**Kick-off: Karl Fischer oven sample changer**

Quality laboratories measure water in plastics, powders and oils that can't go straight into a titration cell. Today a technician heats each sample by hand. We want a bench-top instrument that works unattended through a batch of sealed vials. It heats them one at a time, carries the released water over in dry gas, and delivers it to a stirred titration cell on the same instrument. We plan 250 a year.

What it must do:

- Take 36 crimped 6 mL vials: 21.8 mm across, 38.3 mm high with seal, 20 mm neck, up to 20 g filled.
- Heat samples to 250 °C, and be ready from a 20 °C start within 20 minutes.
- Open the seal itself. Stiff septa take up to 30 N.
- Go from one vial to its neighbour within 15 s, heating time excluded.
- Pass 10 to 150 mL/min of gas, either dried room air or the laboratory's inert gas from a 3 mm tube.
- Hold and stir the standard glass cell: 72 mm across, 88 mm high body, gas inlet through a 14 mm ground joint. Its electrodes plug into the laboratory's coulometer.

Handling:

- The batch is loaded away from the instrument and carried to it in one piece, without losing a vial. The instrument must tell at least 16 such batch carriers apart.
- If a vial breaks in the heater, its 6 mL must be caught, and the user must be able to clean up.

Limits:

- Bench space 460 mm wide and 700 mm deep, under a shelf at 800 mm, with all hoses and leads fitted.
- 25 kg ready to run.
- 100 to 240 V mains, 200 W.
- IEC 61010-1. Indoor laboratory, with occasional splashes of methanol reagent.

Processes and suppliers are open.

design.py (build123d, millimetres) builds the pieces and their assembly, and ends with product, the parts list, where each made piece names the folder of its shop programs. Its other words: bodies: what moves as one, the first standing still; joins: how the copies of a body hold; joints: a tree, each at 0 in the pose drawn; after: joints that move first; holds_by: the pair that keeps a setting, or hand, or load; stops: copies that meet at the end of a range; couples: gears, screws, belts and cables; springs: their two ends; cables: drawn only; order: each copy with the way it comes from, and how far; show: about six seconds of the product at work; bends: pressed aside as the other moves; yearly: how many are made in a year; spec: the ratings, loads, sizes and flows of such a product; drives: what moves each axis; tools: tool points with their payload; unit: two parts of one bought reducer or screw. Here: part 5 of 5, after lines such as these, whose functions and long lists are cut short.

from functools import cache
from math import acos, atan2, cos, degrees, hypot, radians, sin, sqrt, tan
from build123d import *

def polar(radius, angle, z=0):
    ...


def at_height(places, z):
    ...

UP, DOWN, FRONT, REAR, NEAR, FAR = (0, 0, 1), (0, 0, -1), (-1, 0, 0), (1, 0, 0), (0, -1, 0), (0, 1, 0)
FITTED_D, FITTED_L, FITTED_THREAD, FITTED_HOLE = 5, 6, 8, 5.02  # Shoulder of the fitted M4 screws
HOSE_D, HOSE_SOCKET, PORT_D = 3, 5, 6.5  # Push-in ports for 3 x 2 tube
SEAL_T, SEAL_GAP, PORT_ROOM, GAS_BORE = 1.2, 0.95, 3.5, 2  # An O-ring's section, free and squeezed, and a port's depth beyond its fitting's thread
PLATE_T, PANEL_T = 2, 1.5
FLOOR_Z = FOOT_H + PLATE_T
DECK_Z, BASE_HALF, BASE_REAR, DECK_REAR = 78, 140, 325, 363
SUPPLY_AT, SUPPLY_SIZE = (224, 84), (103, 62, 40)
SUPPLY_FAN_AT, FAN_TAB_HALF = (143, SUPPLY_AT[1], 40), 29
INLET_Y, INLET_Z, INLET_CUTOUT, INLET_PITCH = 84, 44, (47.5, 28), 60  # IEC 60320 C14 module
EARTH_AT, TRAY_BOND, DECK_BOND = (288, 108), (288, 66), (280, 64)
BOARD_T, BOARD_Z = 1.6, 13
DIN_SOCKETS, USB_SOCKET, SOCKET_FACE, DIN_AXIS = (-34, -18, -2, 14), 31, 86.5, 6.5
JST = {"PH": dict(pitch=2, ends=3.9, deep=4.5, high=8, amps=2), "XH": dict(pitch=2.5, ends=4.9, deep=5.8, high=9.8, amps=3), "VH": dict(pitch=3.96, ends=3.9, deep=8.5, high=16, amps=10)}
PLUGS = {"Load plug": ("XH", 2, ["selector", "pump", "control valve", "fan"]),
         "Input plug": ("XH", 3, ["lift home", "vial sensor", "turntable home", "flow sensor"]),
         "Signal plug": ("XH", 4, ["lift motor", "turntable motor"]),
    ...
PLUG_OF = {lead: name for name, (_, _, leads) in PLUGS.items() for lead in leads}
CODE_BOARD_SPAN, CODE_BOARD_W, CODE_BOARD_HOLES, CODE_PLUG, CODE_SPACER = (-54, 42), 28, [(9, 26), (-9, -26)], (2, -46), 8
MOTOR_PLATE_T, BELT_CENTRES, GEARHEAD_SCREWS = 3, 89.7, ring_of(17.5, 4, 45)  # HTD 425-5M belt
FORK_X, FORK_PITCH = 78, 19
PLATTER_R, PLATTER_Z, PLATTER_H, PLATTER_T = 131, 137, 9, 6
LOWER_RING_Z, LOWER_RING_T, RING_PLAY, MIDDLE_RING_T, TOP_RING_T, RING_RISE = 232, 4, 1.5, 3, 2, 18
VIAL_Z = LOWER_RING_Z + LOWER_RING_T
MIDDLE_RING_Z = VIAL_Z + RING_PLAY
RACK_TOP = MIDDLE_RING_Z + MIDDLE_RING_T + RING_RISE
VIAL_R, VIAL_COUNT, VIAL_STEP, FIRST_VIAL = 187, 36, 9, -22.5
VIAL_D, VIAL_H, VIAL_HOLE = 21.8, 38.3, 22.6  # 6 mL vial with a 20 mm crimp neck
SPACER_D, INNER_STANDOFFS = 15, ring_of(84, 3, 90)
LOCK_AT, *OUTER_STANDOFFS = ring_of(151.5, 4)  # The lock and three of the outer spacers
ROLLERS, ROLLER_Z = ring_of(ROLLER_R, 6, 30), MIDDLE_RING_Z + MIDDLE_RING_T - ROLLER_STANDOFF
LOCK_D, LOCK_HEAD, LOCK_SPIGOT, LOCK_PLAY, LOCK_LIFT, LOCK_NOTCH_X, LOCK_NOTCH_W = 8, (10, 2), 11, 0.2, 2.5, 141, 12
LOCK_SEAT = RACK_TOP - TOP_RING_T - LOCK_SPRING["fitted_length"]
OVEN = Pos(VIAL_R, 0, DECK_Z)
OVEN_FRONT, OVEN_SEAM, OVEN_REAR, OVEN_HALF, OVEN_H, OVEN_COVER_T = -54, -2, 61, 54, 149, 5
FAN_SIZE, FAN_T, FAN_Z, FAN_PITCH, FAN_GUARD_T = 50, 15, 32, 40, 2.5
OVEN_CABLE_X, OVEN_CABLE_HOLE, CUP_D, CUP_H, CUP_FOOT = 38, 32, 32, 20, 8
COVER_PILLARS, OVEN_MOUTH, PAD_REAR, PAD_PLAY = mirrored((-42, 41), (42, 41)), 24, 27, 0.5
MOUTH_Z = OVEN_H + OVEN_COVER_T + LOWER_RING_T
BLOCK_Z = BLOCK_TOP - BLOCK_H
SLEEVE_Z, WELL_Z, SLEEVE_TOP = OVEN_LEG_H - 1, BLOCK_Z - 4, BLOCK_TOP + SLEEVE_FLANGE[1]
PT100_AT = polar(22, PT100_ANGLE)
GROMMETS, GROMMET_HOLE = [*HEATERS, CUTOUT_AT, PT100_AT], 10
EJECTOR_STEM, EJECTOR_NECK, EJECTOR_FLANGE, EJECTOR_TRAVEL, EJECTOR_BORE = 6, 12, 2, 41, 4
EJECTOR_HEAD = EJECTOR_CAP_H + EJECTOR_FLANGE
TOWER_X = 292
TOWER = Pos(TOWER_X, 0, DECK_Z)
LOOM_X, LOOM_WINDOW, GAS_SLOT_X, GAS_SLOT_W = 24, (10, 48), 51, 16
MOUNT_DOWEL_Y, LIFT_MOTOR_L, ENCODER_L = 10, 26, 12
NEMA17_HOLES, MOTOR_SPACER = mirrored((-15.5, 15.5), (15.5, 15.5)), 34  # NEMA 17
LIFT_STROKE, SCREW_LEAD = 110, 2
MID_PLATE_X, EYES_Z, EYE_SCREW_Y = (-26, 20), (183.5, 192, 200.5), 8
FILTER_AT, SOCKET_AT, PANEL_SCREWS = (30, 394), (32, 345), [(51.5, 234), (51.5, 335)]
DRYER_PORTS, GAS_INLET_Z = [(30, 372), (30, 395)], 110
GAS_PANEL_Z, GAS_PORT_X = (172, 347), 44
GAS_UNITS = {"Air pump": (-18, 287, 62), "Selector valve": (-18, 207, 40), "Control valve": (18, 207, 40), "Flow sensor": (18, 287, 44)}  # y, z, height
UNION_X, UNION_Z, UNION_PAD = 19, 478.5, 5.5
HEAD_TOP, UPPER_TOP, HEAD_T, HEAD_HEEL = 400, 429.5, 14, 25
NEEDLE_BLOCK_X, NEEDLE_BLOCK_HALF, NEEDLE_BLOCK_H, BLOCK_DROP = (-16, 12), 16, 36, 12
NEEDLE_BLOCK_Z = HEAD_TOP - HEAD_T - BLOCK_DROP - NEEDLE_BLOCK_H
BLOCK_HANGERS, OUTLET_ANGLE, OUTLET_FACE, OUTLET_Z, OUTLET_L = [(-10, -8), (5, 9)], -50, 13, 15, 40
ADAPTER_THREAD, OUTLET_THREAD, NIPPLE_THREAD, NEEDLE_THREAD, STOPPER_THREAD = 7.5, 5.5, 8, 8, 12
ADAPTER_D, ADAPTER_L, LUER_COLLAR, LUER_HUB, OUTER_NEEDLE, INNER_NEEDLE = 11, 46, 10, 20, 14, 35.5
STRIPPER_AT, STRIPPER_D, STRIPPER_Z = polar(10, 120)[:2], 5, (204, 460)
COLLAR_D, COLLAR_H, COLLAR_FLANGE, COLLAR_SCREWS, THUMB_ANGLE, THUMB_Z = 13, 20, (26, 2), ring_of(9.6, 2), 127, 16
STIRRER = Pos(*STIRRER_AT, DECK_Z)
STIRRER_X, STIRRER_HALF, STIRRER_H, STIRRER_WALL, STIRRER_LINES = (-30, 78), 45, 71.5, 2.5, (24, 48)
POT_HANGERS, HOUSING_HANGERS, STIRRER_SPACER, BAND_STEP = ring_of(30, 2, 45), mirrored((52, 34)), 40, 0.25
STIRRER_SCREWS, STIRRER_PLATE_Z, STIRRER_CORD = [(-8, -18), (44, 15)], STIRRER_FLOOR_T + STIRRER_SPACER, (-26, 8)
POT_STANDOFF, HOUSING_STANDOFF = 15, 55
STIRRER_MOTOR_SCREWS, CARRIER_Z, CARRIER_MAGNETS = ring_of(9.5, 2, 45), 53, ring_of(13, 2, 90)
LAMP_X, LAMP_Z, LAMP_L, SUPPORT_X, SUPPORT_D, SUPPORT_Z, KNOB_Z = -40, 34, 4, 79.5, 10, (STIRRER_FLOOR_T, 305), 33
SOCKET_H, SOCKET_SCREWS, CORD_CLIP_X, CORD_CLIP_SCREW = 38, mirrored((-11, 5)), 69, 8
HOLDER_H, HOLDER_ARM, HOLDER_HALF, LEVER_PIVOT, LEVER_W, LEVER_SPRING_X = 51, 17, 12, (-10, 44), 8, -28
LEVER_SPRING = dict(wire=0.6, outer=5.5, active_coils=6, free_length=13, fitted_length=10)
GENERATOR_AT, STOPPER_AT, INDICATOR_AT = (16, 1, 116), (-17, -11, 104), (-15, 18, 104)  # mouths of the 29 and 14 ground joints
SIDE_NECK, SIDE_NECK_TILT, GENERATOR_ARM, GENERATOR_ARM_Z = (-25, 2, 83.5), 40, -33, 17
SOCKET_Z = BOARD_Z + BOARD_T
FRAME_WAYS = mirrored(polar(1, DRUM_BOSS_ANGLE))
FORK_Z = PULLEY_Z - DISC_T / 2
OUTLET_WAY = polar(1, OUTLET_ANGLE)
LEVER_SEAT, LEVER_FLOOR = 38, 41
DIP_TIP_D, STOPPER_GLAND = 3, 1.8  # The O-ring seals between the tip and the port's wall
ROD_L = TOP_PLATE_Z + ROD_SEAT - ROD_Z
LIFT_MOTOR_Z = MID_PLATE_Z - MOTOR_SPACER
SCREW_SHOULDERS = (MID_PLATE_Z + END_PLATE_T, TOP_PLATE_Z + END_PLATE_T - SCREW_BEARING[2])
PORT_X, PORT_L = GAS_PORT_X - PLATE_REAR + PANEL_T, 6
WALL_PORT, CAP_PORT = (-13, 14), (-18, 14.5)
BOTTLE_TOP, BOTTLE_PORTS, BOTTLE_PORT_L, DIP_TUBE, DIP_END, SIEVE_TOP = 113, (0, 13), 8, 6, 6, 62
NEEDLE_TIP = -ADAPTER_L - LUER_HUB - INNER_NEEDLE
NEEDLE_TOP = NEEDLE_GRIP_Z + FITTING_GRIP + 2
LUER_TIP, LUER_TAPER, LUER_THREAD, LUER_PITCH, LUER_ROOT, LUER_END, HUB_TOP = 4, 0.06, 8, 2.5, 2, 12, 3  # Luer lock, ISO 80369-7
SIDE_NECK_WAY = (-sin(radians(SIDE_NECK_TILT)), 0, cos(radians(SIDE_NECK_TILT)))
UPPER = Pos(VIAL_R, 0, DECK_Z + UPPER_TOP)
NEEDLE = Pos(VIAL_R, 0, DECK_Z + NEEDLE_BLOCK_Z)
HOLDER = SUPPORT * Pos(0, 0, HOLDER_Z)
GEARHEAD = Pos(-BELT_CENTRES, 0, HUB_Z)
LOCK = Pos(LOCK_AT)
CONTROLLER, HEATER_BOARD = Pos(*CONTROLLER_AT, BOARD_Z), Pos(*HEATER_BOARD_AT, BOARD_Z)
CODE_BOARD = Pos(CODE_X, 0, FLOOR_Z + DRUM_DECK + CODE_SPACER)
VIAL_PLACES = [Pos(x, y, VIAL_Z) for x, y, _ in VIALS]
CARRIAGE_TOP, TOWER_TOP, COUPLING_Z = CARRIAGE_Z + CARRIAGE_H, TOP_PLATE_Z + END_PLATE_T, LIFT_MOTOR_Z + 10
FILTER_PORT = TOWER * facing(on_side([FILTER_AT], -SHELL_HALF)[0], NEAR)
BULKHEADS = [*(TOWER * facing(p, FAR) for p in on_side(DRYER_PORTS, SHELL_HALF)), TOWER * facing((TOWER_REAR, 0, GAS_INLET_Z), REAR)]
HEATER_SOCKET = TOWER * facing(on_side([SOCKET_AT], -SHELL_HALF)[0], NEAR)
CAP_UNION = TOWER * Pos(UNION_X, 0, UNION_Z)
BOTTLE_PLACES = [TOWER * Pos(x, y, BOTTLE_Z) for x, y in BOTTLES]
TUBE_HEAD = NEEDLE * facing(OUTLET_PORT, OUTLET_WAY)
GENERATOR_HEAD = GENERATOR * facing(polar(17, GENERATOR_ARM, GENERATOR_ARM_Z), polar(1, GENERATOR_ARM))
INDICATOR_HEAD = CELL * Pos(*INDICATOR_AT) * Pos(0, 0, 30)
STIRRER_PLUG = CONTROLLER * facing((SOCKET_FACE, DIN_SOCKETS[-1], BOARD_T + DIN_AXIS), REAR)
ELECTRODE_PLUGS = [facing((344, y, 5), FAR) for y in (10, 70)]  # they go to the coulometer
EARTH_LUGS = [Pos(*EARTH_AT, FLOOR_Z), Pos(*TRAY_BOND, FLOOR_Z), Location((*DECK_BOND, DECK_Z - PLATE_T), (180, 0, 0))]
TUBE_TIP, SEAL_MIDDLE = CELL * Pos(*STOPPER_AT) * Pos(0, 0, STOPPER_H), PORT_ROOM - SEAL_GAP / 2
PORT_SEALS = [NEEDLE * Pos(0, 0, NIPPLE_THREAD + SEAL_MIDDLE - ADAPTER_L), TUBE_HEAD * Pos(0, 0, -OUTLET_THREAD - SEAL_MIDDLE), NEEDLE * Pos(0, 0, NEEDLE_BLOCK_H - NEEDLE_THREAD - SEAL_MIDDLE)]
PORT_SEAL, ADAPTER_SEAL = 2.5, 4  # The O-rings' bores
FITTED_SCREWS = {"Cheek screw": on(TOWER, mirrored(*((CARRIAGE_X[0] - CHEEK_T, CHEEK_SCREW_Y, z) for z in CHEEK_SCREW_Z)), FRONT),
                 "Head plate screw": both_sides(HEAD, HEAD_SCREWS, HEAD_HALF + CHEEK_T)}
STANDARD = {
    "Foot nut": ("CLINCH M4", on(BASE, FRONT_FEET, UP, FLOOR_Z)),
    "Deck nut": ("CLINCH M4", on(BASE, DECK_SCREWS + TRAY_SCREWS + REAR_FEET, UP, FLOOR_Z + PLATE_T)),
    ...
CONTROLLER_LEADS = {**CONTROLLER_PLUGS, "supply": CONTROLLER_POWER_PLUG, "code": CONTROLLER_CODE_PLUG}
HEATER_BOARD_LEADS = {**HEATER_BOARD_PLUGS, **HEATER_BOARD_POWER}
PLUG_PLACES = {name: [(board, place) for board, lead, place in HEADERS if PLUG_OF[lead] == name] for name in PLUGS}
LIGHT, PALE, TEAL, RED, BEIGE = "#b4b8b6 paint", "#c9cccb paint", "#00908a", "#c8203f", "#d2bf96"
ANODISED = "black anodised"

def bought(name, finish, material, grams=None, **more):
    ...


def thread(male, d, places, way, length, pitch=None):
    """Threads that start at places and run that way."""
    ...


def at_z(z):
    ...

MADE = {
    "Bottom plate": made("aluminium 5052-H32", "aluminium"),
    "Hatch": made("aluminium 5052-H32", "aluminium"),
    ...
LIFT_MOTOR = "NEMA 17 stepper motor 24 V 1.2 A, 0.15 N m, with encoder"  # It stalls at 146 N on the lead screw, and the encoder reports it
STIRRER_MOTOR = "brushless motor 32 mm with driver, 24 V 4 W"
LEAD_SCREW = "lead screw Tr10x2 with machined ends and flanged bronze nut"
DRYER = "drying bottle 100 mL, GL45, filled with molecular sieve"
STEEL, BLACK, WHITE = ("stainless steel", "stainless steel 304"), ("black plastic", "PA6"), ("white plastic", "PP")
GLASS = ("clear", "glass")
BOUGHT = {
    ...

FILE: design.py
    "Thermal cut-out": bought("thermal cut-out 300 C, 10 A, ceramic, M4 stud", "white ceramic", "ceramic", 7, threads=thread(True, 4, at_z(0), UP, 6)),
    "Insulation": bought("microporous pipe insulation 64 x 8 x 80, 1000 C", "#e8e4da paint", "ceramic", 45),
    "Insulation disc": bought("microporous insulating washer 29 x 60 x 5, 1000 C", "#e8e4da paint", "ceramic", 3),
    "Ejector insulation": bought("microporous insulating washer 9.5 x 20 x 15, wrapped in glass cloth, 1000 C", "#e8e4da paint", "ceramic", 1),
    "Grommet": bought("silicone grommet for a 10 mm hole", "#a8432c rubber", "silicone"),
    "Snap bushing": bought("snap bushing for a 32 mm hole", *BLACK),
    "Cord clip": bought("cable clamp for a 4 mm cord", *BLACK),
    "Ejector clip": {"bought": "DIN6799 5"},
    "Guide rod": bought("hardened and ground shaft 10 h6 x 413, ends tapped M5", "steel", "hardened shaft steel",
                        threads=thread(False, 5, at_z(0), UP, 11) + thread(False, 5, at_z(ROD_L), DOWN, 11)),
    "Buffer": bought("shaft buffer 10 x 15 x 20", "black rubber", "rubber NBR"),
    "Screw bearing outer ring": {"bought": "BEARING 626"},
    "Screw bearing inner ring": {"bought": "BEARING 626"},
    "Lead screw": bought(LEAD_SCREW, *STEEL, 125, threads=thread(True, 6, at_z(SCREW_SHOULDERS[1] + 5), UP, 10)),
    "Lead nut": bought(LEAD_SCREW, "bronze", "phosphor bronze", 38),
    "Lift motor": bought(LIFT_MOTOR, "black paint", "steel", 190, threads=thread(False, 3, at_height(NEMA17_HOLES, 0), DOWN, 5)),
    "Lift motor shaft": bought(LIFT_MOTOR, "steel", "steel", 5),
    "Motor spacer": bought("aluminium spacer 3.2 x 6 x 34", "aluminium", "aluminium 6061-T6"),
    "Coupling": bought("beam coupling 19 x 22, bores 5 and 6", "aluminium", "aluminium 7075-T6", threads=thread(False, 3, [(9.5, 0, 5), (9.5, 0, 17)], FRONT, 6.5)),
    "Vial sensor": bought("reflective infrared sensor 5 V", *BLACK, 8),
    "Lift bush": bought("sintered bronze bush 10 x 14 x 16", "bronze", "sintered bronze"),
    **dict.fromkeys(FITTED_SCREWS, bought("button-head shoulder screw 5 x 6, M4 x 8", *STEEL, threads=thread(True, 4, at_z(-FITTED_L), DOWN, FITTED_THREAD))),
    "Air pump": bought("diaphragm pump 24 V 4 W, 300 mL/min", "#33383b plastic", "PPS-GF40", 120),
    "Selector valve": bought("3/2 solenoid valve 24 V 2 W", *BLACK, 45),
    "Control valve": bought("proportional solenoid valve 24 V 2 W", *BLACK, 45),
    "Flow sensor": bought("mass flow sensor 5 V, 0-200 mL/min", *BLACK, 20),
    "Bulkhead": bought("push-in bulkhead union M8x1 for 3 mm tube", *STEEL, threads=thread(True, 8, at_z(0), DOWN, 7, 1)),
    "Filter port": bought("push-in bulkhead union M8x1, 3 mm tube to 4 mm spigot", *STEEL, threads=thread(True, 8, at_z(0), DOWN, 7, 1)),
    "Dust filter": bought("disc filter 43 mm, 0.45 micron", *WHITE, 9),
    "Heater socket": bought("round panel socket, 4-pin, M12x1", *STEEL, 10, threads=thread(True, 12, at_z(0), DOWN, 12, 1) + thread(True, 10, at_z(4), UP, 7, 0.75)),
    "Heater plug": bought("round metal cable plug, 4-pin", *STEEL, 18, threads=thread(False, 10, at_z(4), UP, 7, 0.75)),
    "Drying bottle": bought(DRYER, *GLASS, 110, threads=thread(True, 45, at_z(92), UP, 16, 4)),
    "Molecular sieve": bought(DRYER, BEIGE + " paint", "ceramic", 80),
    "Bottle cap": bought("GL45 cap with two push-in ports for 3 mm tube and a dip tube", *WHITE, 25, threads=thread(False, 45, at_z(90), UP, 18, 4)),
    "Cap union": bought("PTFE push-in bulkhead union M8x1 for 3 mm tube", "white plastic", "PTFE", threads=thread(True, 8, at_z(0), DOWN, 11, 1)),
    "Guard spacer": bought("aluminium spacer 4.3 x 10 x 4", ANODISED, "aluminium 6061-T6"),
    "Stripper thumbscrew": bought("thumbscrew M3x10 with plastic knob", RED + " plastic", "stainless steel 304", 1, threads=thread(True, 3, at_z(0), UP, 10)),
    "Inner needle": bought("injection needle 0.9 mm with long M6 push-in fitting, 7 across flats", *STEEL, threads=thread(True, 6, at_z(NEEDLE_BLOCK_H), DOWN, NEEDLE_THREAD)),
    "Port O-ring": bought(f"O-ring {PORT_SEAL} x {SEAL_T}, FKM", "black rubber", "rubber FKM"),
    "Adapter O-ring": bought(f"O-ring {ADAPTER_SEAL} x {SEAL_T}, FKM", "black rubber", "rubber FKM"),
    "Stopper O-ring": bought(f"O-ring {DIP_TIP_D} x {SEAL_T}, EPDM", "black rubber", "rubber EPDM"),  # It bears the reagent's methanol
    "Luer nipple": bought("adapter M6 to male Luer lock", *STEEL, 6,
                          threads=thread(True, 6, at_z(0), UP, NIPPLE_THREAD) + thread(False, LUER_THREAD, at_z(-LUER_COLLAR), UP, LUER_COLLAR - LUER_ROOT, LUER_PITCH)),
    "Outer needle": bought("outlet needle 1.7 mm with Luer-lock hub", *STEEL, 6, threads=thread(True, LUER_THREAD, at_z(-HUB_TOP), DOWN, LUER_COLLAR + 1 - HUB_TOP, LUER_PITCH)),
    "Heated tube head": bought("heated transfer tube 24 V 12 W with NTC sensor and 72 C thermal fuse, M6 inlet end", "#1e2426 plastic", "PTFE", 6, threads=thread(True, 6, at_z(0), DOWN, OUTLET_THREAD)),
    "Heated tube tip": bought("M6 tube nipple with PTFE dip tip", "white plastic", "PTFE", 2, threads=thread(True, 6, at_z(0), DOWN, STOPPER_THREAD)),
    "Stirrer motor": bought(STIRRER_MOTOR, "steel", "steel", 85, threads=thread(False, 3, STIRRER_MOTOR_SCREWS, DOWN, 5)),
    "Stirrer motor shaft": bought(STIRRER_MOTOR, "steel", "steel", 3),
    **{name + " standoff": bought(f"hexagon standoff M3 x {length}, male-female", "nickel", "brass C360", threads=thread(False, 3, at_z(0), UP, 8) + thread(True, 3, at_z(length), UP, 6))
       for name, length in (("Bridge", STIRRER_SPACER), ("Pot", POT_STANDOFF), ("Housing", HOUSING_STANDOFF))},
    "Stirrer lamp": bought("panel LED 3 mm with oblong lens, green, with resistor", "#9be05a plastic", "PC", 0.2),
    "Stirrer plug": bought("mini-DIN cable plug, 9-pin", "#70767a plastic", "PVC", 6),
    "Rod knob": bought("thumbscrew M4x13 with plastic knob", RED + " plastic", "stainless steel 304", 4, threads=thread(True, 4, at_z(0), UP, 13)),
    "Ring thumbscrew": bought("knurled thumbscrew M4x9", *STEEL, threads=thread(True, 4, at_z(0), UP, 9)),
    "Lever pin": bought("spring pin ISO 8752 3 x 24", *STEEL),
    "Titration cell": bought("glass titration cell 250 mL, joints 29 and 2 x 14, GL18 side neck", *GLASS, threads=thread(True, 18, [tuple(Vector(SIDE_NECK) + Vector(SIDE_NECK_WAY) * 22)], SIDE_NECK_WAY, 13, 3)),
    "Reagent": bought("Karl Fischer reagent, 130 mL", "#bcc47c plastic", "methanol", 115, prop=True),  # A clear yellow liquid
    "Stirring bar": bought("PTFE stirring bar 25 mm", "white plastic", "PTFE", 2),
    "Septum cap": bought("GL18 screw cap with septum", RED + " plastic", "PBT-GF30", 4, threads=thread(False, 18, at_z(19), UP, 16, 3)),
    "Generator electrode": bought("generator electrode, joint 29, with plug head", *GLASS),
    "Generator head": bought("generator electrode, joint 29, with plug head", TEAL + " plastic", "PP", 8),
    "Drying tube": bought("glass drying tube filled with molecular sieve", *GLASS),
    "Drying tube sieve": bought("glass drying tube filled with molecular sieve", "#dcbf9c paint", "ceramic", 4),
    "Indicator electrode": bought("double platinum electrode, joint 14, with plug head", *GLASS, 12),
    "Indicator head": bought("double platinum electrode, joint 14, with plug head", TEAL + " plastic", "PP", 8),
    "Electrode plug": bought("electrode cable plug", "#70767a plastic", "PVC", 6),
}


def numbers(name, *which):
    """Copies of a piece: those numbered, or all of a standard part."""
    return [f"{name}-{k}" for k in which or range(1, len(STANDARD[name][1]) + 1)]


def first(name, count):
    return numbers(name, *range(1, count + 1))


def one(*names):
    return [name + "-1" for name in names]


def every(*names):
    return [copy for name in names for copy in numbers(name)]


def joined(copies, to, how):
    return [[copy, to, how] for copy in copies]


def put(copies, way=UP, travel=30):
    return {"put": [copies] if isinstance(copies, str) else copies, "from": [round(v, 4) for v in way], "travel": travel}


def fit(name, *which, travel=None):
    """Steps that bring standard parts in along their axes, one step for each direction."""
    size, places = STANDARD[name]
    sense = -1 if size.startswith(("STUD", "STANDOFF")) else 1
    travel = travel or (int(size.split("x")[1]) + 2 if "x" in size and not size.startswith("ISO4035") else 14)
    ways = {}
    for k in which or range(1, len(places) + 1):
        ways.setdefault(tuple(round(sense * v, 4) for v in places[k - 1].z_axis.direction), []).append(f"{name}-{k}")
    return [put(copies, way, travel) for way, copies in ways.items()]


def group(name, start, *steps):
    return {"group": name, "steps": [{"put": [start] if isinstance(start, str) else start}, *steps]}


def vial(k):
    return [f"{name}-{k}" for name in ("Vial", "Septum", "Crimp cap")]


def rings(name, k):
    return [f"{name} bearing outer ring-{k}", f"{name} bearing inner ring-{k}"]


def plugs_on(board):
    return [f"{name}-{k}" for name, places in PLUG_PLACES.items() for k, (carrier, _) in enumerate(places, 1) if carrier == board]


ON_CONTROLLER = plugs_on("Controller board") + one("USB socket") + first("Bus socket", len(DIN_SOCKETS))
ON_HEATER_BOARD = plugs_on("Heater board")
RING_SPACERS = first("Ring spacer", len(INNER_STANDOFFS + OUTER_STANDOFFS))

BODIES = {
    "frame": ["Bottom plate-1"],
    "turntable": one("Spindle", "Inner spacer", "Key", "Pulley", "Code disc", "Platter", "Diamond pin", "Rack base", "Magnet holder", "Handle", "Middle ring", "Top ring", "Lock housing")
    + first("Spindle bearing inner ring", 2) + first("Guide bush", 2) + first("Rack post", 3) + RING_SPACERS + first("Ring roller", len(ROLLERS))
    + every("Disc screw", "Disc dowel", "Spindle nut", "Platter screw", "Platter dowel", "Guide pin", "Code magnet", "Magnet holder screw", "Rack base screw", "Post washer", "Post screw",
            "Ring standoff", "Rim screw", "Spacer screw", "Roller standoff", "Roller washer", "Roller screw")
    + [copy for k in range(2, VIAL_COUNT + 1) for copy in vial(k)],
    "lock": one("Lock pin", "Lock spring"),
    "pinion": one("Gearmotor shaft", "Pinion", "Pinion set screw"),
    "head": one("Carriage", "Lead nut", "Home flag", "Near cheek", "Far cheek", "Head plate", "Needle block", "Needle adapter", "Luer nipple", "Inner needle", "Outer needle", "Heated tube head")
    + one("Adapter O-ring") + first("Port O-ring", len(PORT_SEALS)) + first("Lift bush", 4) + first("Block hanger", 2) + first("Cheek screw", 4) + first("Head plate screw", 4) + every("Lead nut screw", "Flag screw", "Hanger washer", "Hanger screw"),
    "lead screw": one("Lead screw", "Coupling", "Lift motor shaft", "Lead screw locknut") + first("Screw bearing inner ring", 2) + every("Coupling set screw"),
    "stirrer rotor": one("Stirrer motor shaft", "Magnet carrier", "Carrier set screw") + every("Drive magnet"),
    "sample": vial(1),
    "ejector": one("Ejector", "Ejector cap", "Ejector insulation", "Ejector clip", "Ejector spring"),
    "lever": one("Holder lever"),
}

JOINS = [
    *joined(every("Foot nut", "Hatch nut") + first("Pilot pin", 4), "Bottom plate-1", "press"),
    *joined(every("Board standoff", "Inlet nut") + first("Earth stud", 2), "Tray-1", "press"),
    *joined(every("Deck nut") + ["Earth stud-3"], "Deck-1", "press"), ["Snap bushing-1", "Deck-1", "snap"],
    *joined(ON_CONTROLLER, "Controller board-1", "solder"), *joined(ON_HEATER_BOARD, "Heater board-1", "solder"), ["Code plug-2", "Code board-1", "solder"],
    ["Front band-1", "Drum-1", "glue"],
    ["Disc dowel-1", "Pulley-1", "press"], ["Platter dowel-1", "Spindle-1", "press"], *joined(one("Guide pin", "Diamond pin"), "Platter-1", "press"),
    ["Rack base-1", "Platter-1", "rests"], *joined(every("Code magnet"), "Magnet holder-1", "glue"),
    *joined(first("Guide bush", 2), "Rack base-1", "glue"), *joined(every("Ring standoff"), "Top ring-1", "press"),
    *joined(every("Roller standoff"), "Middle ring-1", "press"),
    *joined(every("Oven frame nut")[:4], "Oven frame-1", "press"), *joined(every("Oven frame nut")[4:], "Oven frame-2", "press"),
    *joined(every("Tab nut"), "Oven front-1", "press"),
    *joined(one("Oven sleeve", "Insulation disc"), "Oven block-1", "rests"), ["Drip cup-1", "Cup drawer-1", "rests"],
    *joined(first("Grommet", len(GROMMETS)), "Oven shelf-1", "snap"), ["Insulation-1", "Oven shelf-1", "rests"],
    *joined(every("Tower dowel"), "Tower foot-1", "press"), *joined(every("Mount dowel"), "Plate mount-1", "press"),
    *(["Buffer-%d" % (k + 1), "Guide rod-%d" % (k % 2 + 1), "press"] for k in range(4)),
    *joined(first("Screw bearing inner ring", 2), "Lead screw-1", "press"),  # Its k5 journals are drawn at 6
    *joined(first("Lift bush", 4), "Carriage-1", "press"),
    *joined(numbers("Cap nut", 1, 2), "Tower front-1", "press"),
    *joined(numbers("Cap nut", 3, 4) + every("Guard nut", "Bottle holder nut"), "Tower shell-1", "press"),
    *joined(every("Gas panel nut", "Gas unit stud"), "Gas panel-1", "press"),
    ["Dust filter-1", "Filter port-1", "press"],  # Pushed on by hand
    *joined(first("Drying bottle", 2), "Bottle holder-1", "rests"),
    *([f"Molecular sieve-{k}", f"Drying bottle-{k}", "rests"] for k in (1, 2)),
    *joined(every("Stirrer nut"), "Stirrer floor-1", "press"), ["Stirrer lamp-1", "Stirrer pot-1", "glue"], *joined(every("Drive magnet"), "Magnet carrier-1", "glue"),
    *joined(every("Pot insert"), "Stirrer pot-1", "press"), *joined(every("Housing insert"), "Stirrer housing-1", "press"),  # Knurled and set in hot
    ["Stirrer plug-1", "Bus socket-4", "press"],  # Plugged in
    ["Cell holder-1", "Clamping ring-1", "rests"], ["Lever pin-1", "Cell holder-1", "press"], ["Cell clip-1", "Cell holder-1", "glue"],
    ["Titration cell-1", "Stirrer pot-1", "rests"],
    *joined(one("Reagent", "Stirring bar", "Generator electrode", "Indicator electrode", "Inlet stopper"), "Titration cell-1", "rests"),
    ["Drying tube-1", "Generator electrode-1", "rests"], ["Drying tube sieve-1", "Drying tube-1", "rests"],
]

ORDER = [
    {"put": ["Bottom plate-1"]}, *fit("Foot nut"), *fit("Hatch nut"), put(first("Pilot pin", 4), DOWN, 10), put(numbers("Foot", 1, 2), DOWN),
    group("drum", "Drum-1",
          put(rings("Spindle", 1), DOWN, 125), put(one("Outer spacer", "Inner spacer"), DOWN, 110), put(rings("Spindle", 2), DOWN, 60),
          group("gearmotor", "Motor plate-1", put(one("Gearmotor", "Gearmotor shaft"), UP, 40), *fit("Gearhead screw"), put("Pinion-1", DOWN), *fit("Pinion set screw")),
          put("@gearmotor", DOWN, 120), *fit("Hub screw"), put("Spindle-1", UP, 125), *fit("Platter dowel"), put("Key-1", REAR, 10),
          group("pulley", "Pulley-1", *fit("Disc dowel"), put("Code disc-1", DOWN), *fit("Disc screw")), put("@pulley", DOWN, 50), *fit("Spindle nut", 1), *fit("Spindle nut", 2),
          {"put": ["Belt-1"], "in_place": "wound"},  # The endless belt goes on together with the flanged pinion
          {"put": ["Light barrier-1"], "path": [[0, 50, 0], [0, 0, -40]]}, *fit("Barrier screw"),
          put(first("Code board spacer", 2)), group("code board", "Code board-1", put("Code plug-2", DOWN)), put("@code board"), *fit("Code board screw"),
          put("Front band-1", FRONT, 130)),
    put("@drum", UP, 80), *fit("Drum screw"), put("Hatch-1", DOWN), *fit("Hatch screw"),
    group("deck", "Deck-1", *fit("Deck nut"), put("Earth stud-3"), put("Earth lug-3", DOWN), *fit("Earth nut", 3), put("Snap bushing-1"),
          group("near frame", "Oven frame-1", *fit("Oven frame nut", 1, 2, 3, 4)), put("@near frame"),
          group("far frame", "Oven frame-2", *fit("Oven frame nut", 5, 6, 7, 8)), put("@far frame"), put(first("Oven leg", 4), UP, 150),
          put("Base frame-1", DOWN, 80), *fit("Oven leg washer"), *fit("Oven leg screw"),
          group("oven", "Oven block-1",
                group("sleeve", "Oven sleeve-1", put("Ejector spring-1", UP, 75),
                      group("ejector", "Ejector-1", put("Ejector insulation-1"), put("Ejector cap-1")), put("@ejector", UP, 105), put("Ejector clip-1", FRONT, 12)), put("@sleeve", UP, 95),
                put(first("Cartridge heater", 2) + one("Temperature sensor", "Thermal cut-out"), DOWN, 55), *fit("Heater set screw"),
                put(first("Block post", 3), DOWN), group("shelf", "Oven shelf-1", put(first("Grommet", len(GROMMETS)), UP, 5)), put("@shelf", DOWN), *fit("Block screw"),
                put(first("Cover pillar", len(COVER_PILLARS))), *fit("Pillar screw")),
          put("@oven", UP, 100), *fit("Shelf washer"), *fit("Shelf screw"), put("Insulation-1", UP, 100), put("Insulation disc-1"),
          group("oven front", "Oven front-1", *fit("Tab nut"), put("Fan-1", REAR), put("Fan guard-1", FRONT), *fit("Fan screw"),
                *fit("Fan washer", 1, 2, 3, 4), *fit("Fan nut", 1, 2, 3, 4)),
          put("@oven front", FRONT, 60), put("Oven rear-1", REAR, 70), *fit("Oven panel screw"),
          group("drawer", "Cup drawer-1", put("Drip cup-1")), put("@drawer", NEAR, 85), *fit("Drawer screw"), put("Oven cover-1"), *fit("Oven cover screw"),
          # The lift is built from its top plate down: each bearing is pressed on by its inner ring while the lead screw's other end stands on the anvil
          group("tower", "Top plate-1", put("Light barrier-2", DOWN), *fit("Home barrier screw"), put(first("Guide rod", 2), DOWN), *fit("Rod head screw"), put(numbers("Buffer", 3, 4), DOWN, 415),
                group("carriage", "Carriage-1", put(numbers("Lift bush", 1, 2), DOWN), put(numbers("Lift bush", 3, 4)), put(one("Lead screw", "Lead nut"), UP, 220),
                      *fit("Lead nut screw"), put(rings("Screw", 1), DOWN),
                      put("Home flag-1", REAR), *fit("Flag screw"), put(one("Near cheek", "Far cheek"), FRONT), put(first("Cheek screw", 4), FRONT, 16)),
                put("@carriage", DOWN, 440), put(rings("Screw", 2)), put("Bearing retainer-1"), *fit("Retainer screw"), put(numbers("Buffer", 1, 2), DOWN, 225),
                group("lift drive", one("Lift motor", "Lift motor shaft"), put("Coupling-1"), *fit("Coupling set screw", 1), put(first("Motor spacer", 4)), put("Middle plate-1"),
                      *fit("Lift motor screw"), put("Vial sensor-1", FRONT), *fit("Sensor screw")),
                put("@lift drive", DOWN, 210), *fit("Rod set screw"), *fit("Coupling set screw", 2), *fit("Lead screw locknut"),
                group("tower foot", "Tower foot-1", *fit("Tower dowel")), put("@tower foot", DOWN), *fit("Rod foot screw"),
                group("tower front", "Tower front-1", *fit("Cap nut", 1, 2)), put("@tower front", FRONT, 45), *fit("Tower front screw"),
                group("tower shell", "Tower shell-1", *fit("Cap nut", 3, 4), *fit("Guard nut"), *fit("Bottle holder nut"),
                      put("Filter port-1", NEAR), put(first("Bulkhead", 2), FAR), *fit("Bulkhead nut", 1, 2, 3), put("Heater socket-1", NEAR), *fit("Socket nut"),
                      group("gas panel", "Gas panel-1", *fit("Gas panel nut"), *fit("Gas unit stud"), put(one(*GAS_UNITS), FRONT), *fit("Gas unit nut")),
                      put("@gas panel", DOWN, 350), *fit("Gas panel screw"), put("Bulkhead-3", REAR), *fit("Bulkhead nut", 4)),
                put("@tower shell", REAR, 80), *fit("Tower shell screw"), group("mount", "Plate mount-1", *fit("Mount dowel")), put("@mount", FRONT), *fit("Mount screw")),
          put("@tower", UP, 160), *fit("Tower screw"), *fit("Frame washer"), *fit("Frame screw"),
          group("stirrer", "Stirrer pot-1", *fit("Pot insert"), put(first("Pot standoff", 2), DOWN, 65), put("Stirrer lamp-1", FRONT, 8),
                group("stirrer motor", "Stirrer bridge-1", put(one("Stirrer motor", "Stirrer motor shaft"), DOWN), *fit("Stirrer motor screw"),
                      put("Magnet carrier-1"), *fit("Carrier set screw"), *fit("Drive magnet")),
                put("@stirrer motor", DOWN, 70), put(first("Bridge standoff", 2), DOWN, 50),
                group("stirrer floor", "Stirrer floor-1", *fit("Stirrer nut"), put("Rod socket-1"), *fit("Stirrer floor screw", 5, 6),
                      put("Cord clip-1"), *fit("Cord clip screw"), *fit("Cord clip nut")), put("@stirrer floor", DOWN, 50), *fit("Stirrer floor screw", 1, 2),
                group("stirrer housing", "Stirrer housing-1", *fit("Housing insert"), put(first("Housing standoff", 2), DOWN, 65)),
                put("@stirrer housing", UP, 75), *fit("Stirrer floor screw", 3, 4)),
          put("@stirrer", NEAR, 50), *fit("Stirrer screw")),
    {"put": ["@deck"], "path": [[0, 0, 7], [200, 0, 0]]}, *fit("Deck screw"),
    *({"put": numbers(name, 2 * k + 1, 2 * k + 2), "path": [[round(50 * c, 2) for c in way], [0, 0, -80]]} for name in ("Ear washer", "Ear screw") for k, way in enumerate(FRAME_WAYS)),
    group("tray", "Tray-1", *fit("Board standoff"), *fit("Inlet nut"), put(first("Earth stud", 2), DOWN), put(first("Earth lug", 2)), *fit("Earth nut", 1, 2),
          put("Mains inlet-1", REAR, 35), *fit("Inlet screw"), put("Fan-2", UP, 60), *fit("Supply fan screw"), *fit("Fan washer", 5, 6, 7, 8), *fit("Fan nut", 5, 6, 7, 8),
          put("Power supply-1", UP, 80), *fit("Supply screw"),
          group("controller", "Controller board-1", put(ON_CONTROLLER)), put("@controller", UP, 80),
          group("heater board", "Heater board-1", put(ON_HEATER_BOARD)), put("@heater board", UP, 80), *fit("Board screw")),
    put("@tray", DOWN, 80), *fit("Tray screw"), put(numbers("Foot", 3, 4), DOWN), put("Stirrer plug-1", REAR, 20),
    group("platter", "Platter-1", *fit("Guide pin"), put("Diamond pin-1")), put("@platter"), *fit("Platter screw"), put("Index tab-1", FRONT), *fit("Tab screw"),
    group("head", "Head plate-1", put(first("Block hanger", 2), DOWN), put("Needle block-1", DOWN), *fit("Hanger washer", travel=20), *fit("Hanger screw"),
          put("Adapter O-ring-1", DOWN), put("Needle adapter-1", DOWN), put("Port O-ring-1", DOWN), put("Luer nipple-1", DOWN),
          put("Port O-ring-2", OUTLET_WAY), put("Heated tube head-1", OUTLET_WAY), put("Port O-ring-3", UP, 45)),
    put("@head", FRONT), put(numbers("Head plate screw", 1, 2), NEAR, 16), put(numbers("Head plate screw", 3, 4), FAR, 16),
    put("Upper plate-1", FRONT), *fit("Upper plate screw"), put("Stripper collar-1"), *fit("Collar screw"),
    put("Stripper rod-1", UP, 250), put("Stripper thumbscrew-1", polar(1, THUMB_ANGLE)),
    group("cap", "Cap-1", put("Cap union-1"), *fit("Union nut")), put("@cap", UP, 40),
    *fit("Cap screw"), put(numbers("Guard spacer", 1, 2), NEAR), put(numbers("Guard spacer", 3, 4), FAR),
    {"put": ["Guard-1"], "path": [[-40, 0, 0], [-100, 0, 0]]}, put(numbers("Guard bush", 1, 2), NEAR), put(numbers("Guard bush", 3, 4), FAR), *fit("Guard screw"),
    {"put": ["Outer needle-1"], "path": [[0, 0, -55], [0, -120, 0]]}, put("Inner needle-1", UP, 230),  # Both needles are changed on the finished machine: with the head lowered, a spanner reaches the inner one through the guard's window
    put("Bottle holder-1", FAR), *fit("Bottle holder screw"), *(put([f"Drying bottle-{k}", f"Molecular sieve-{k}"], UP, 70) for k in (1, 2)), put(first("Bottle cap", 2), UP, 110),
    put("Support rod-1", UP, 75), put("Rod knob-1", REAR), put("Clamping ring-1", UP, 235), put("Ring thumbscrew-1", NEAR),
    group("cell holder", "Cell holder-1", put("Lever spring-1"), put("Holder lever-1"), put("Lever pin-1", NEAR), put("Cell clip-1", FRONT)),
    {"put": ["@cell holder"], "from": UP, "travel": 220},
    group("cell", "Titration cell-1", {"put": ["Stirring bar-1"], "path": [[*GENERATOR_AT[:2], 2], [0, 0, 120]]}, put("Septum cap-1", SIDE_NECK_WAY),
          put(one("Generator electrode", "Generator head"), UP, 100), put(one("Drying tube", "Drying tube sieve"), UP, 50),
          put(one("Indicator electrode", "Indicator head"), UP, 90), put("Inlet stopper-1"), put("Stopper O-ring-1"), put("Heated tube tip-1", UP, 120)),
    put("@cell", UP, 75), {"put": ["Reagent-1"], "in_place": "poured"}, put(first("Electrode plug", 2), REAR, 40), put("Dust filter-1", NEAR), put("Heater plug-1", NEAR),
    group("rack", "Middle ring-1", *fit("Roller standoff"), put(first("Rack post", 3), DOWN), *fit("Post washer"), *fit("Post screw"), put(RING_SPACERS),
          put("Lock housing-1"), put("Lock pin-1"), put("Lock spring-1"),
          group("top ring", "Top ring-1", *fit("Ring standoff")), put("@top ring"), *fit("Spacer screw"), *fit("Rim screw"),
          put("Lower ring-1", DOWN, 100), put(first("Ring roller", len(ROLLERS)), DOWN), *fit("Roller washer"), *fit("Roller screw"),
          group("rack base", "Rack base-1", put(first("Guide bush", 2)), group("magnet holder", "Magnet holder-1", *fit("Code magnet")), put("@magnet holder"), *fit("Magnet holder screw"),
                put("Handle-1"), *fit("Rack base screw", 4)),
          put("@rack base", DOWN, 60), *fit("Rack base screw", 1, 2, 3)),
    {"put": ["@rack"], "path": [[0, 0, 14], [-150, 0, 0]]},
    *(put(vial(k), UP, 25) for k in range(1, VIAL_COUNT + 1)),
]


def point(frame, x=0, y=0, z=0):
    return tuple((frame * Pos(x, y, z)).position)


def rounded(v):
    return [round(c, 2) for c in v]


def loom(d, finish, *corners):
    """A fixed cable or hose: straight runs, bent at three and a quarter diameters."""
    p = [Vector(c) for c in corners]
    ways = [(b - a).normalized() for a, b in zip(p, p[1:])]
    through = [(p[0], ways[0])]
    for corner, u, v in zip(p[1:], ways, ways[1:]):
        reach = 3.25 * d * tan(radians(u.get_angle(v)) / 2)
        through += [(corner - u * reach, u), (corner + v * reach, v)]
    through.append((p[-1], ways[-1]))
    kept = [t for t, following in zip(through, through[1:]) if (t[0] - following[0]).length > 0.5] + through[-1:]
    return {"d": d, "finish": finish, "through": [["frame", rounded(a), rounded(way)] for a, way in kept]}


def pair(d, finishes, across, *corners):
    """Both leads of a load, side by side."""
    return [loom(d, finish, *(Vector(c) + Vector(across) * (side * 0.6 * d) for c in corners)) for side, finish in zip((-1, 1), finishes)]


def hanging(d, finish, start, between, end, on_head=0):
    """A free cable or hose from start to end, each a point and a direction; its first points ride on the head."""
    p = [Vector(c) for c in (start[0], *between, end[0])]
    ways = [Vector(start[1]), *((b - a).normalized() + (c - b).normalized() for a, b, c in zip(p, p[1:], p[2:])), Vector(end[1])]
    return {"d": d, "finish": finish, "through": [["head" if k < on_head else "frame", rounded(a), rounded(way.normalized())] for k, (a, way) in enumerate(zip(p, ways))]}


def tower(*corners):
    return [point(TOWER, *c) for c in corners]


def oven(*corners):
    return [point(OVEN, *c) for c in corners]


def plug_height(lead):
    return JST[PLUGS[PLUG_OF[lead]][0]]["high"]


def plug(board, lead, level):
    """The way down into a lead's plug from that level."""
    place = (CONTROLLER_LEADS if board is CONTROLLER else HEATER_BOARD_LEADS)[lead]
    top = point(board, *place, BOARD_T + plug_height(lead))
    return [(*top[:2], level), top]


def slack(levels, board, lead, *way):
    """A service loop: out along the way on the first level, and back to the plug on the second. It lets the tray down by 150 with all plugs in."""
    upper, lower = levels
    return [*at_height(way, upper), (*way[-1], lower), *plug(board, lead, lower)]


def in_frame(out, back):
    """A service loop between the base frame's flanges: forward along one lane under its web, and back lower down along another."""
    return [(165, out, 66), (165, back, 50), (238, back, 50)]


def from_frame(lane, name):
    """From the tower's window to the controller."""
    back = lane - 21
    return [(TOWER_X + LOOM_X, lane, 66), *in_frame(lane, back), (256, back, 39), *plug(CONTROLLER, name, 39)]


def from_shell(lane, name):
    """Through a loop in the tower, which lets the shell come off, and the tower's window to the heater board."""
    loop = tower((LOOM_X, lane, 105), (-22, lane, 105), (-22, lane, 70), (LOOM_X, lane, 70))
    return [*loop, (TOWER_X + LOOM_X, lane, 66), (245, lane + 10, 66), *in_frame(lane + 10, lane + 24), *plug(HEATER_BOARD, name, 42)]


def from_oven(lane, name):
    """Through the deck's bushing, and by a service loop under the base frame to the heater board."""
    x, back = VIAL_R + OVEN_CABLE_X + lane, SOCKET_Z + plug_height(name) + 9.5
    return [(x, 0, DECK_Z + 26), (x, 0, 44), (x, -124, 44), (x - 16, -124, back), *plug(HEATER_BOARD, name, back)]


def raised(place, by=HOSE_SOCKET + 1):
    return (place[0], place[1], place[2] + by)


WIRE, HOSE, LEAD = "#4a4f55 plastic", "#e6ecec plastic", "#8793ab plastic"
TWIN, HOT_WIRES, RIBBON = ("#a82a2a plastic", "black plastic"), ("#e9e2cf plastic",) * 2, (WIRE,) * 2
AT_PANEL, ASLANT, SUPPLY_IN, SUPPLY_OUT = GAS_PORT_X, (0.85, -0.85, 0), SUPPLY_AT[0] + 46, SUPPLY_AT[0] - 46
STOPPER_TOP = point(TUBE_TIP, z=6)
CAP_PORTS = [point(place, x, 0, BOTTLE_TOP + BOTTLE_PORT_L - HOSE_SOCKET) for place in BOTTLE_PLACES for x in BOTTLE_PORTS]
INSIDE, OUTSIDE = WALL_PORT[0] + HOSE_SOCKET, WALL_PORT[1] - HOSE_SOCKET


def gas_port(name, side, x=AT_PANEL):
    """The floor of a gas unit's upper (1) or lower (-1) socket."""
    y, z, high = GAS_UNITS[name]
    return point(TOWER, x, y, z + side * (high / 2 + PORT_L - HOSE_SOCKET))


# Rails: mains 100-240 V, 2.1 A at most, through the inlet's switch and fuses to the supply; the switch cuts all drives and heaters (there is no other stop).
#   Earth goes from the inlet to a stud of its own on the tray, which carries the supply's case, and from a second stud to the deck.
#   24 V, 10.4 A under its fan, from the supply to both boards, which draw 170 W in a heat-up. A serial link joins the boards.
#   5 V from a converter on each board (2 A and 1 A) for logic and sensors, and from a third (2 A) for the USB sockets, each behind a resettable fuse.
# Controller, fused at 3 A: turntable motor and lift motor, each 1.2 A from a DRV8825 by a four-core lead; the lift's encoder, both light barriers and the vial sensor, 5 V inputs;
#   the code board's six Hall switches by two four-core leads; the stirrer (24 V, own driver, fused at 1 A) by its mini-DIN lead. No axis has a brake.
# Heater board, fused at 8 A: two cartridges, 2.9 A each, from one MOSFET, which holds them together to 120 W, and through the cut-out. Behind a 1.5 A fuse: the supply's fan, which always runs, and oven fan, pump,
#   selector valve and control valve from a MOSFET each. Behind a further 0.75 A fuse: the heated tube from a MOSFET, held at 50 C by its NTC, all by one four-core lead.
#   Pt100 to the MAX31865; flow sensor to an analogue input. The electrodes' leads end in plugs for the coulometer.
CABLES = [
    loom(2.5, "#6b4226 plastic", (299, INLET_Y - 8, INLET_Z), (SUPPLY_IN, INLET_Y - 8, INLET_Z), (SUPPLY_IN, INLET_Y - 8, FLOOR_Z + 22)),
    loom(2.5, "#2a56a8 plastic", (299, INLET_Y, INLET_Z), (SUPPLY_IN, INLET_Y, INLET_Z), (SUPPLY_IN, INLET_Y, FLOOR_Z + 22)),
    loom(2.5, "#7fae2c plastic", (299, EARTH_AT[1] - 10, 38), (EARTH_AT[0], EARTH_AT[1] - 10, 38), (EARTH_AT[0], EARTH_AT[1] - 10, FLOOR_Z + 7.8)),
    # The deck's earth bond has the longest loop, so that it is the last lead to pull tight
    loom(2.5, "#7fae2c plastic", point(EARTH_LUGS[1], 0, -10, 7.8), *at_height([(TRAY_BOND[0], 56), (TRAY_BOND[0], 106), (190, 106), (190, DECK_BOND[1] + 10), (DECK_BOND[0], DECK_BOND[1] + 10)], 58), point(EARTH_LUGS[2], 0, -10, 7.8)),
    *pair(2.5, TWIN, (1, 0, 0), (SUPPLY_OUT, 75, FLOOR_Z + 22), (SUPPLY_OUT, 75, 43), *plug(HEATER_BOARD, "supply", 43)),
    *pair(2, TWIN, ASLANT, (SUPPLY_OUT, 62, FLOOR_Z + 22), *at_height([(SUPPLY_OUT, 62), (160, 34), (160, -27)], 37.5), *plug(CONTROLLER, "supply", 37.5)),
    *pair(1.3, TWIN, ASLANT, (152, SUPPLY_FAN_AT[1] - FAN_SIZE / 2, 34), (152, 43, 34), *plug(HEATER_BOARD, "supply fan", 34)),
    loom(2.5, WIRE, *plug(CONTROLLER, "link", 38)[::-1], *plug(HEATER_BOARD, "link", 38)),
    loom(4, WIRE, (21 - BELT_CENTRES, -12, 105), (-54, -12, 105), (-36, -46, 92), (40, -60, 70), (102, -6, 15), *slack((15, 42), CONTROLLER, "turntable motor", (147, -6), (147, -122))),
    loom(2.5, WIRE, (FORK_X - 3, 12.7, FORK_Z), (FORK_X - 3, 30, FORK_Z), (98, 30, 26), (108, 6, 20), *slack((20, 37), CONTROLLER, "turntable home", (136, 6), (136, -114))),

    *pair(2.5, RIBBON, ASLANT, point(CODE_BOARD, *CODE_PLUG, -plug_height("code")), point(CODE_BOARD, *CODE_PLUG, -38), (-40, -72, 82), (48, -72, 56), (104, -15, 16),
          *slack((16, 34), CONTROLLER, "code", (141, -15), (141, -112))),
    *pair(2, HOT_WIRES, ASLANT, *oven((0, -22, BLOCK_Z - 12), (0, -22, 46)), *from_oven(-9.6, "cut-out")),
    *pair(2, HOT_WIRES, ASLANT, *oven((-21, 0, BLOCK_Z), (-21, 0, 50), (-4, 18, 40)), *from_oven(-4.8, "heater A")),
    *pair(1.3, TWIN, ASLANT, *oven((OVEN_FRONT + PANEL_T + FAN_T, 6, FAN_Z), (-28, 6, FAN_Z), (-8, 25, FAN_Z), (20, 22, FAN_Z)), *from_oven(0, "fan")),
    *pair(2, HOT_WIRES, ASLANT, *oven((21, 0, BLOCK_Z), (21, 0, 50)), *from_oven(4.8, "heater B")),
    *pair(1.5, HOT_WIRES, ASLANT, *oven((*PT100_AT[:2], BLOCK_Z), (*PT100_AT[:2], 50), (10, 27, 46)), *from_oven(9.6, "Pt100")),
    loom(2.5, WIRE, *tower((0, -10, LIFT_MOTOR_Z - LIFT_MOTOR_L - ENCODER_L), (0, -10, 112), (LOOM_X, -20.5, 60)), *from_frame(-20.5, "lift encoder")),
    loom(4, WIRE, *tower((14, -14, LIFT_MOTOR_Z - LIFT_MOTOR_L), (14, -14, 110), (LOOM_X, -16.5, 85)), *from_frame(-16.5, "lift motor")),
    loom(2.5, WIRE, *tower((19, -13, 414), (28, -13, 414), (28, -13, 380), (LOOM_X, -12.5, 350)), *from_frame(-12.5, "lift home")),
    loom(2.5, WIRE, *tower((-32, -9, EYES_Z[0] - 5), (-32, -9, 60), (LOOM_X, -9, 35)), *from_frame(-9, "vial sensor")),
    *pair(1.3, TWIN, ASLANT, *tower((34, -18, 199.5), (34, -18, 170), (LOOM_X, -4, 140)), *from_shell(-4, "selector")),
    *pair(1.3, TWIN, ASLANT, *tower((31, -6, 256), (31, -6, 235), (LOOM_X, 1, 215)), *from_shell(1, "pump")),
    loom(2.5, WIRE, *tower((SOCKET_AT[0], -33, SOCKET_AT[1]), (SOCKET_AT[0], 6, SOCKET_AT[1]), (LOOM_X, 6, 315)), *from_shell(6, "tube heater")),
    loom(2.5, WIRE, *tower((40.5, 12, 265), (40.5, 12, 248), (LOOM_X, 11, 228)), *from_shell(11, "flow sensor")),
    *pair(1.3, TWIN, ASLANT, *tower((34, 18, 199.5), (34, 18, 170), (LOOM_X, 16, 140)), *from_shell(16, "control valve")),
    *pair(1, TWIN, (0, 1, 0), point(STIRRER, LAMP_X + LAMP_L, 0, LAMP_Z), point(STIRRER, -16, 0, LAMP_Z)),
    # Gas: filter, pump, selector (or inert gas), control valve, flow sensor, two drying bottles, cap, needle.
    loom(HOSE_D, HOSE, point(FILTER_PORT, z=INSIDE), *tower((FILTER_AT[0], -21, FILTER_AT[1]), (FILTER_AT[0], -21, 368), (AT_PANEL, -18, 350)), gas_port("Air pump", 1)),
    loom(HOSE_D, HOSE, gas_port("Air pump", -1), gas_port("Selector valve", 1)),
    loom(HOSE_D, HOSE, point(BULKHEADS[2], z=INSIDE), *tower((38, 0, GAS_INLET_Z), (38, 0, 130), (AT_PANEL + 8, -18, 150)), gas_port("Selector valve", -1, AT_PANEL + 8)),
    loom(HOSE_D, HOSE, gas_port("Selector valve", -1), *tower((AT_PANEL, -18, 162), (AT_PANEL, 18, 162)), gas_port("Control valve", -1)),
    loom(HOSE_D, HOSE, gas_port("Control valve", 1), gas_port("Flow sensor", -1)),
    loom(HOSE_D, HOSE, gas_port("Flow sensor", 1), *tower((AT_PANEL, 18, 332), (30, 18, 352), (30, 18, DRYER_PORTS[0][1])), point(BULKHEADS[0], z=INSIDE)),
    hanging(HOSE_D, HOSE, (point(BULKHEADS[0], z=OUTSIDE), FAR), [point(BULKHEADS[0], z=WALL_PORT[1] + 1), (318, 76, 428), (300, 82, 345), (272, 108, 295), raised(CAP_PORTS[0])], (CAP_PORTS[0], DOWN)),
    loom(HOSE_D, HOSE, CAP_PORTS[1], raised(CAP_PORTS[1], 40), raised(CAP_PORTS[2], 40), CAP_PORTS[2]),
    hanging(HOSE_D, HOSE, (CAP_PORTS[3], UP), [raised(CAP_PORTS[3]), (344, 88, 360), (326, 84, 448), point(BULKHEADS[1], z=WALL_PORT[1] + 1)], (point(BULKHEADS[1], z=OUTSIDE), NEAR)),
    # Its loop lets the cap be lifted, and the hose be pushed in or released
    loom(HOSE_D, HOSE, point(BULKHEADS[1], z=INSIDE), *tower((30, 0, DRYER_PORTS[1][1]), (30, 0, 360), (GAS_SLOT_X, 0, 360), (GAS_SLOT_X, 0, 436), (UNION_X, 0, 446)), point(CAP_UNION, z=CAP_PORT[0] + HOSE_SOCKET)),
    hanging(HOSE_D, HOSE, (point(NEEDLE, z=NEEDLE_TOP - HOSE_SOCKET), UP), [point(UPPER, z=-HEAD_T), point(UPPER), point(UPPER, z=8), (182, -1, 538), (170, 0, 580), (167, 0, 622), (176, 0, 661), (203, 0, 688),
                                                                     (240, 0, 697), (275, 0, 686), (300, 0, 655), (310, 0, 611), point(CAP_UNION, z=CAP_PORT[1] + 1)], (point(CAP_UNION, z=CAP_PORT[1] - HOSE_SOCKET), DOWN), 1),
    # The heated tube, its lead, and the leads of electrodes and stirrer.
    hanging(5.5, "#e9e9e6 plastic", (tuple(Vector(point(TUBE_HEAD, z=OUTLET_L)) + Vector(0, 0, 2.2)), (0.6, -0.76, 0.25)),
            [(237, -66, 440), (249, -108, 437), (254, -136, 415), (257, -141, 380), (256, -122, 334)], (STOPPER_TOP, DOWN), 2),
    hanging(4.5, LEAD, (tuple(Vector(point(TUBE_HEAD, z=OUTLET_L)) - Vector(0, 0, 2.8)), OUTLET_WAY),
            [(235, -60, 427), (258, -92, 418), (291, -120, 394), (323, -127, 346), (347, -118, 291), (358, -112, 244), (362, -88, 226), (365, -68, 252), (372, -82, 298), (376, -100, 328),
             (359, -126, 365), (338, -130, 400)], (point(HEATER_SOCKET, z=56), FAR), 2),
    hanging(3, "#8a8f93 plastic", (point(GENERATOR_HEAD, z=51), polar(1, GENERATOR_ARM)),
            [(369, -140, 262), (381, -125, 217), (382, -100, 173), (374, -60, 130), (370, -34, 70), (356, -22, 22)], (point(ELECTRODE_PLUGS[0]), FAR)),
    hanging(3, "#8a8f93 plastic", (point(INDICATOR_HEAD, z=51), UP),
            [(271, -77, 353), (296, -72, 345), (320, -66, 317), (335, -60, 273), (346, -54, 215), (361, -44, 165), (370, 0, 95), (364, 34, 30)], (point(ELECTRODE_PLUGS[1]), FAR)),
    hanging(4, "#70767a plastic", (point(STIRRER, 14.8, -6, 17), REAR),
            [point(STIRRER, 38, -7, 15), point(STIRRER, 50, -20, 10), *(point(STIRRER, x, *STIRRER_CORD) for x in (CORD_CLIP_X - 7, CORD_CLIP_X, STIRRER_X[1])),
             (365, -122, 83), (378, -113, 68), (382, -95, 49), (375, -66, 28)], (point(STIRRER_PLUG, z=26), FRONT)),
]

PIERCED = DECK_Z + NEEDLE_BLOCK_Z - ADAPTER_L - LUER_HUB - VIAL_Z - VIAL_H
VIAL_DROP = LIFT_STROKE - PIERCED
AT_SEPTUM, AT_STRIPPER = PIERCED - INNER_NEEDLE, DECK_Z + STRIPPER_Z[0] - VIAL_Z - VIAL_H

product = {
    "name": "Karl Fischer oven sample changer",
    "yearly": 250,
    "pieces": {**{name: {"folder": name.lower().replace(" ", "_"), **piece} for name, piece in MADE.items()}, **BOUGHT,
               **{name: {"bought": size, **({"finish": "stainless steel"} if name.endswith("screw") else {})} for name, (size, _) in STANDARD.items()}},
    "bodies": BODIES,
    "joins": JOINS,
    "joints": [
        {"name": "turntable", "type": "hinge", "on": "frame", "moves": "turntable", "at": [0, 0, PLATTER_Z], "axis": UP},
        # The range is that on the machine; with the rack lifted off, the spring pushes the pin on through the lower ring's notch
        {"name": "lock", "type": "slide", "on": "turntable", "moves": "lock", "at": point(LOCK, z=MIDDLE_RING_Z + MIDDLE_RING_T), "axis": UP, "range": [0, LOCK_LIFT]},
        {"name": "pinion", "type": "hinge", "on": "frame", "moves": "pinion", "at": point(GEARHEAD), "axis": UP},
        {"name": "lift", "type": "slide", "on": "frame", "moves": "head", "at": point(TOWER, z=CARRIAGE_TOP), "axis": UP, "range": [-LIFT_STROKE, 0]},
        {"name": "lead screw", "type": "hinge", "on": "frame", "moves": "lead screw", "at": point(TOWER, z=TOWER_TOP), "axis": UP},
        {"name": "stirrer", "type": "hinge", "on": "frame", "moves": "stirrer rotor", "at": point(STIRRER, z=STIRRER_PLATE_Z), "axis": UP},
        {"name": "sample", "type": "slide", "on": "turntable", "moves": "sample", "at": point(VIAL_PLACES[0]), "axis": UP, "range": [-EJECTOR_TRAVEL, AT_STRIPPER],
         "after": {"turntable": -FIRST_VIAL, "ejector": -EJECTOR_TRAVEL}, "holds_by": "load"},
        {"name": "ejector", "type": "slide", "on": "frame", "moves": "ejector", "at": point(OVEN, z=MOUTH_Z), "axis": UP, "range": [-EJECTOR_TRAVEL, 0]},
        {"name": "lever", "type": "hinge", "on": "frame", "moves": "lever", "at": point(HOLDER, LEVER_PIVOT[0], 0, LEVER_PIVOT[1]), "axis": NEAR, "range": [0, 12]},
    ],
    "stops": [{"joint": "lift", "at": 0, "between": ["Carriage-1", "Buffer-3"]}, {"joint": "lift", "at": -LIFT_STROKE, "between": ["Carriage-1", "Buffer-1"]},
              {"joint": "ejector", "at": 0, "between": ["Ejector clip-1", "Oven sleeve-1"]}, {"joint": "ejector", "at": -EJECTOR_TRAVEL, "between": ["Ejector-1", "Oven sleeve-1"]},
              {"joint": "sample", "at": -EJECTOR_TRAVEL, "between": ["Vial-1", "Ejector cap-1"]}, {"joint": "sample", "at": AT_STRIPPER, "between": ["Crimp cap-1", "Stripper rod-1"]},
              {"joint": "lock", "at": 0, "between": ["Lock pin-1", "Oven cover-1"]}, {"joint": "lock", "at": LOCK_LIFT, "between": ["Lock pin-1", "Top ring-1"]},
              {"joint": "lever", "at": 0, "between": ["Holder lever-1", "Support rod-1"]}],
    "couples": [{"follows": "pinion", "drive": "turntable", "between": ["Pinion-1", "Pulley-1"], "belt": "Belt-1"},
                {"follows": "lead screw", "drive": "lift", "ratio": -360 / SCREW_LEAD, "between": ["Lead screw-1", "Lead nut-1"], "unit": True}],
    "drives": [{"joint": "turntable", "by": one("Gearmotor", "Gearmotor shaft"), "rated": 2, "peak": 6, "speed": 20, "brake": False},
               {"joint": "lift", "by": one("Lift motor", "Lift motor shaft"), "rated": 60, "peak": 150, "speed": 25, "brake": False},
               {"joint": "stirrer", "by": one("Stirrer motor", "Stirrer motor shaft"), "rated": 0.02, "peak": 0.04, "speed": 10800, "brake": False}],
    "tools": [{"on": "Inner needle-1", "at": point(NEEDLE, z=NEEDLE_TIP), "payload_kg": 0.02}, {"on": "Middle ring-1", "at": [0, 0, MIDDLE_RING_Z], "payload_kg": 0.72}],
    "bends": [["Septum-1", "Inner needle-1"], ["Septum-1", "Outer needle-1"]],
    "springs": [{"copy": "Ejector spring-1", "from": ["frame", point(OVEN, z=WELL_Z)], "to": ["ejector", point(OVEN, z=MOUTH_Z - EJECTOR_HEAD)]},
                {"copy": "Lock spring-1", "from": ["turntable", point(LOCK, z=RACK_TOP - TOP_RING_T)], "to": ["lock", point(LOCK, z=LOCK_SEAT)]},
                {"copy": "Lever spring-1", "from": ["frame", point(HOLDER, LEVER_SPRING_X, 0, LEVER_SEAT)], "to": ["lever", point(HOLDER, LEVER_SPRING_X, 0, LEVER_SEAT + LEVER_SPRING["fitted_length"])]}],
    "cables": CABLES,
    "order": ORDER,
    "show": [{"move": {"turntable": -67.5, "stirrer": 720}, "seconds": 1.2},
             {"move": {"turntable": -FIRST_VIAL, "stirrer": 1440}, "seconds": 1.4},
             {"move": {"lift": -AT_SEPTUM}, "seconds": 0.5},
             {"move": {"lift": -AT_SEPTUM - VIAL_DROP, "sample": -VIAL_DROP, "ejector": -VIAL_DROP}, "seconds": 0.7},
             {"move": {"lift": -LIFT_STROKE}, "seconds": 0.5},
             {"move": {"stirrer": 2160}, "seconds": 0.6},
             {"move": {"lift": -PIERCED, "sample": 0, "ejector": 0}, "seconds": 0.5},
             {"move": {"lift": AT_STRIPPER - PIERCED, "sample": AT_STRIPPER}, "seconds": 0.2},
             {"move": {"lift": AT_STRIPPER - AT_SEPTUM}, "seconds": 0.4},
             {"move": {"lift": 0, "sample": 0}, "seconds": 0.4},
             {"move": {"turntable": VIAL_STEP - FIRST_VIAL}, "seconds": 0.5}],
    "spec": {"grams": 15500 + 4800, "volts": 230, "watts": 200, "hot": {"Cartridge heater-1": 270, "Cartridge heater-2": 270},
             "loads": [{"on": "Needle block-1", "newtons": 30, "way": UP}],
             "flows": [{"of": "air", "bar": 0.1, "in": point(NEEDLE, 0.7, 0, -ADAPTER_L), "out": point(TUBE_HEAD, z=OUTLET_L - 2), "bore": 0.5}]},
}
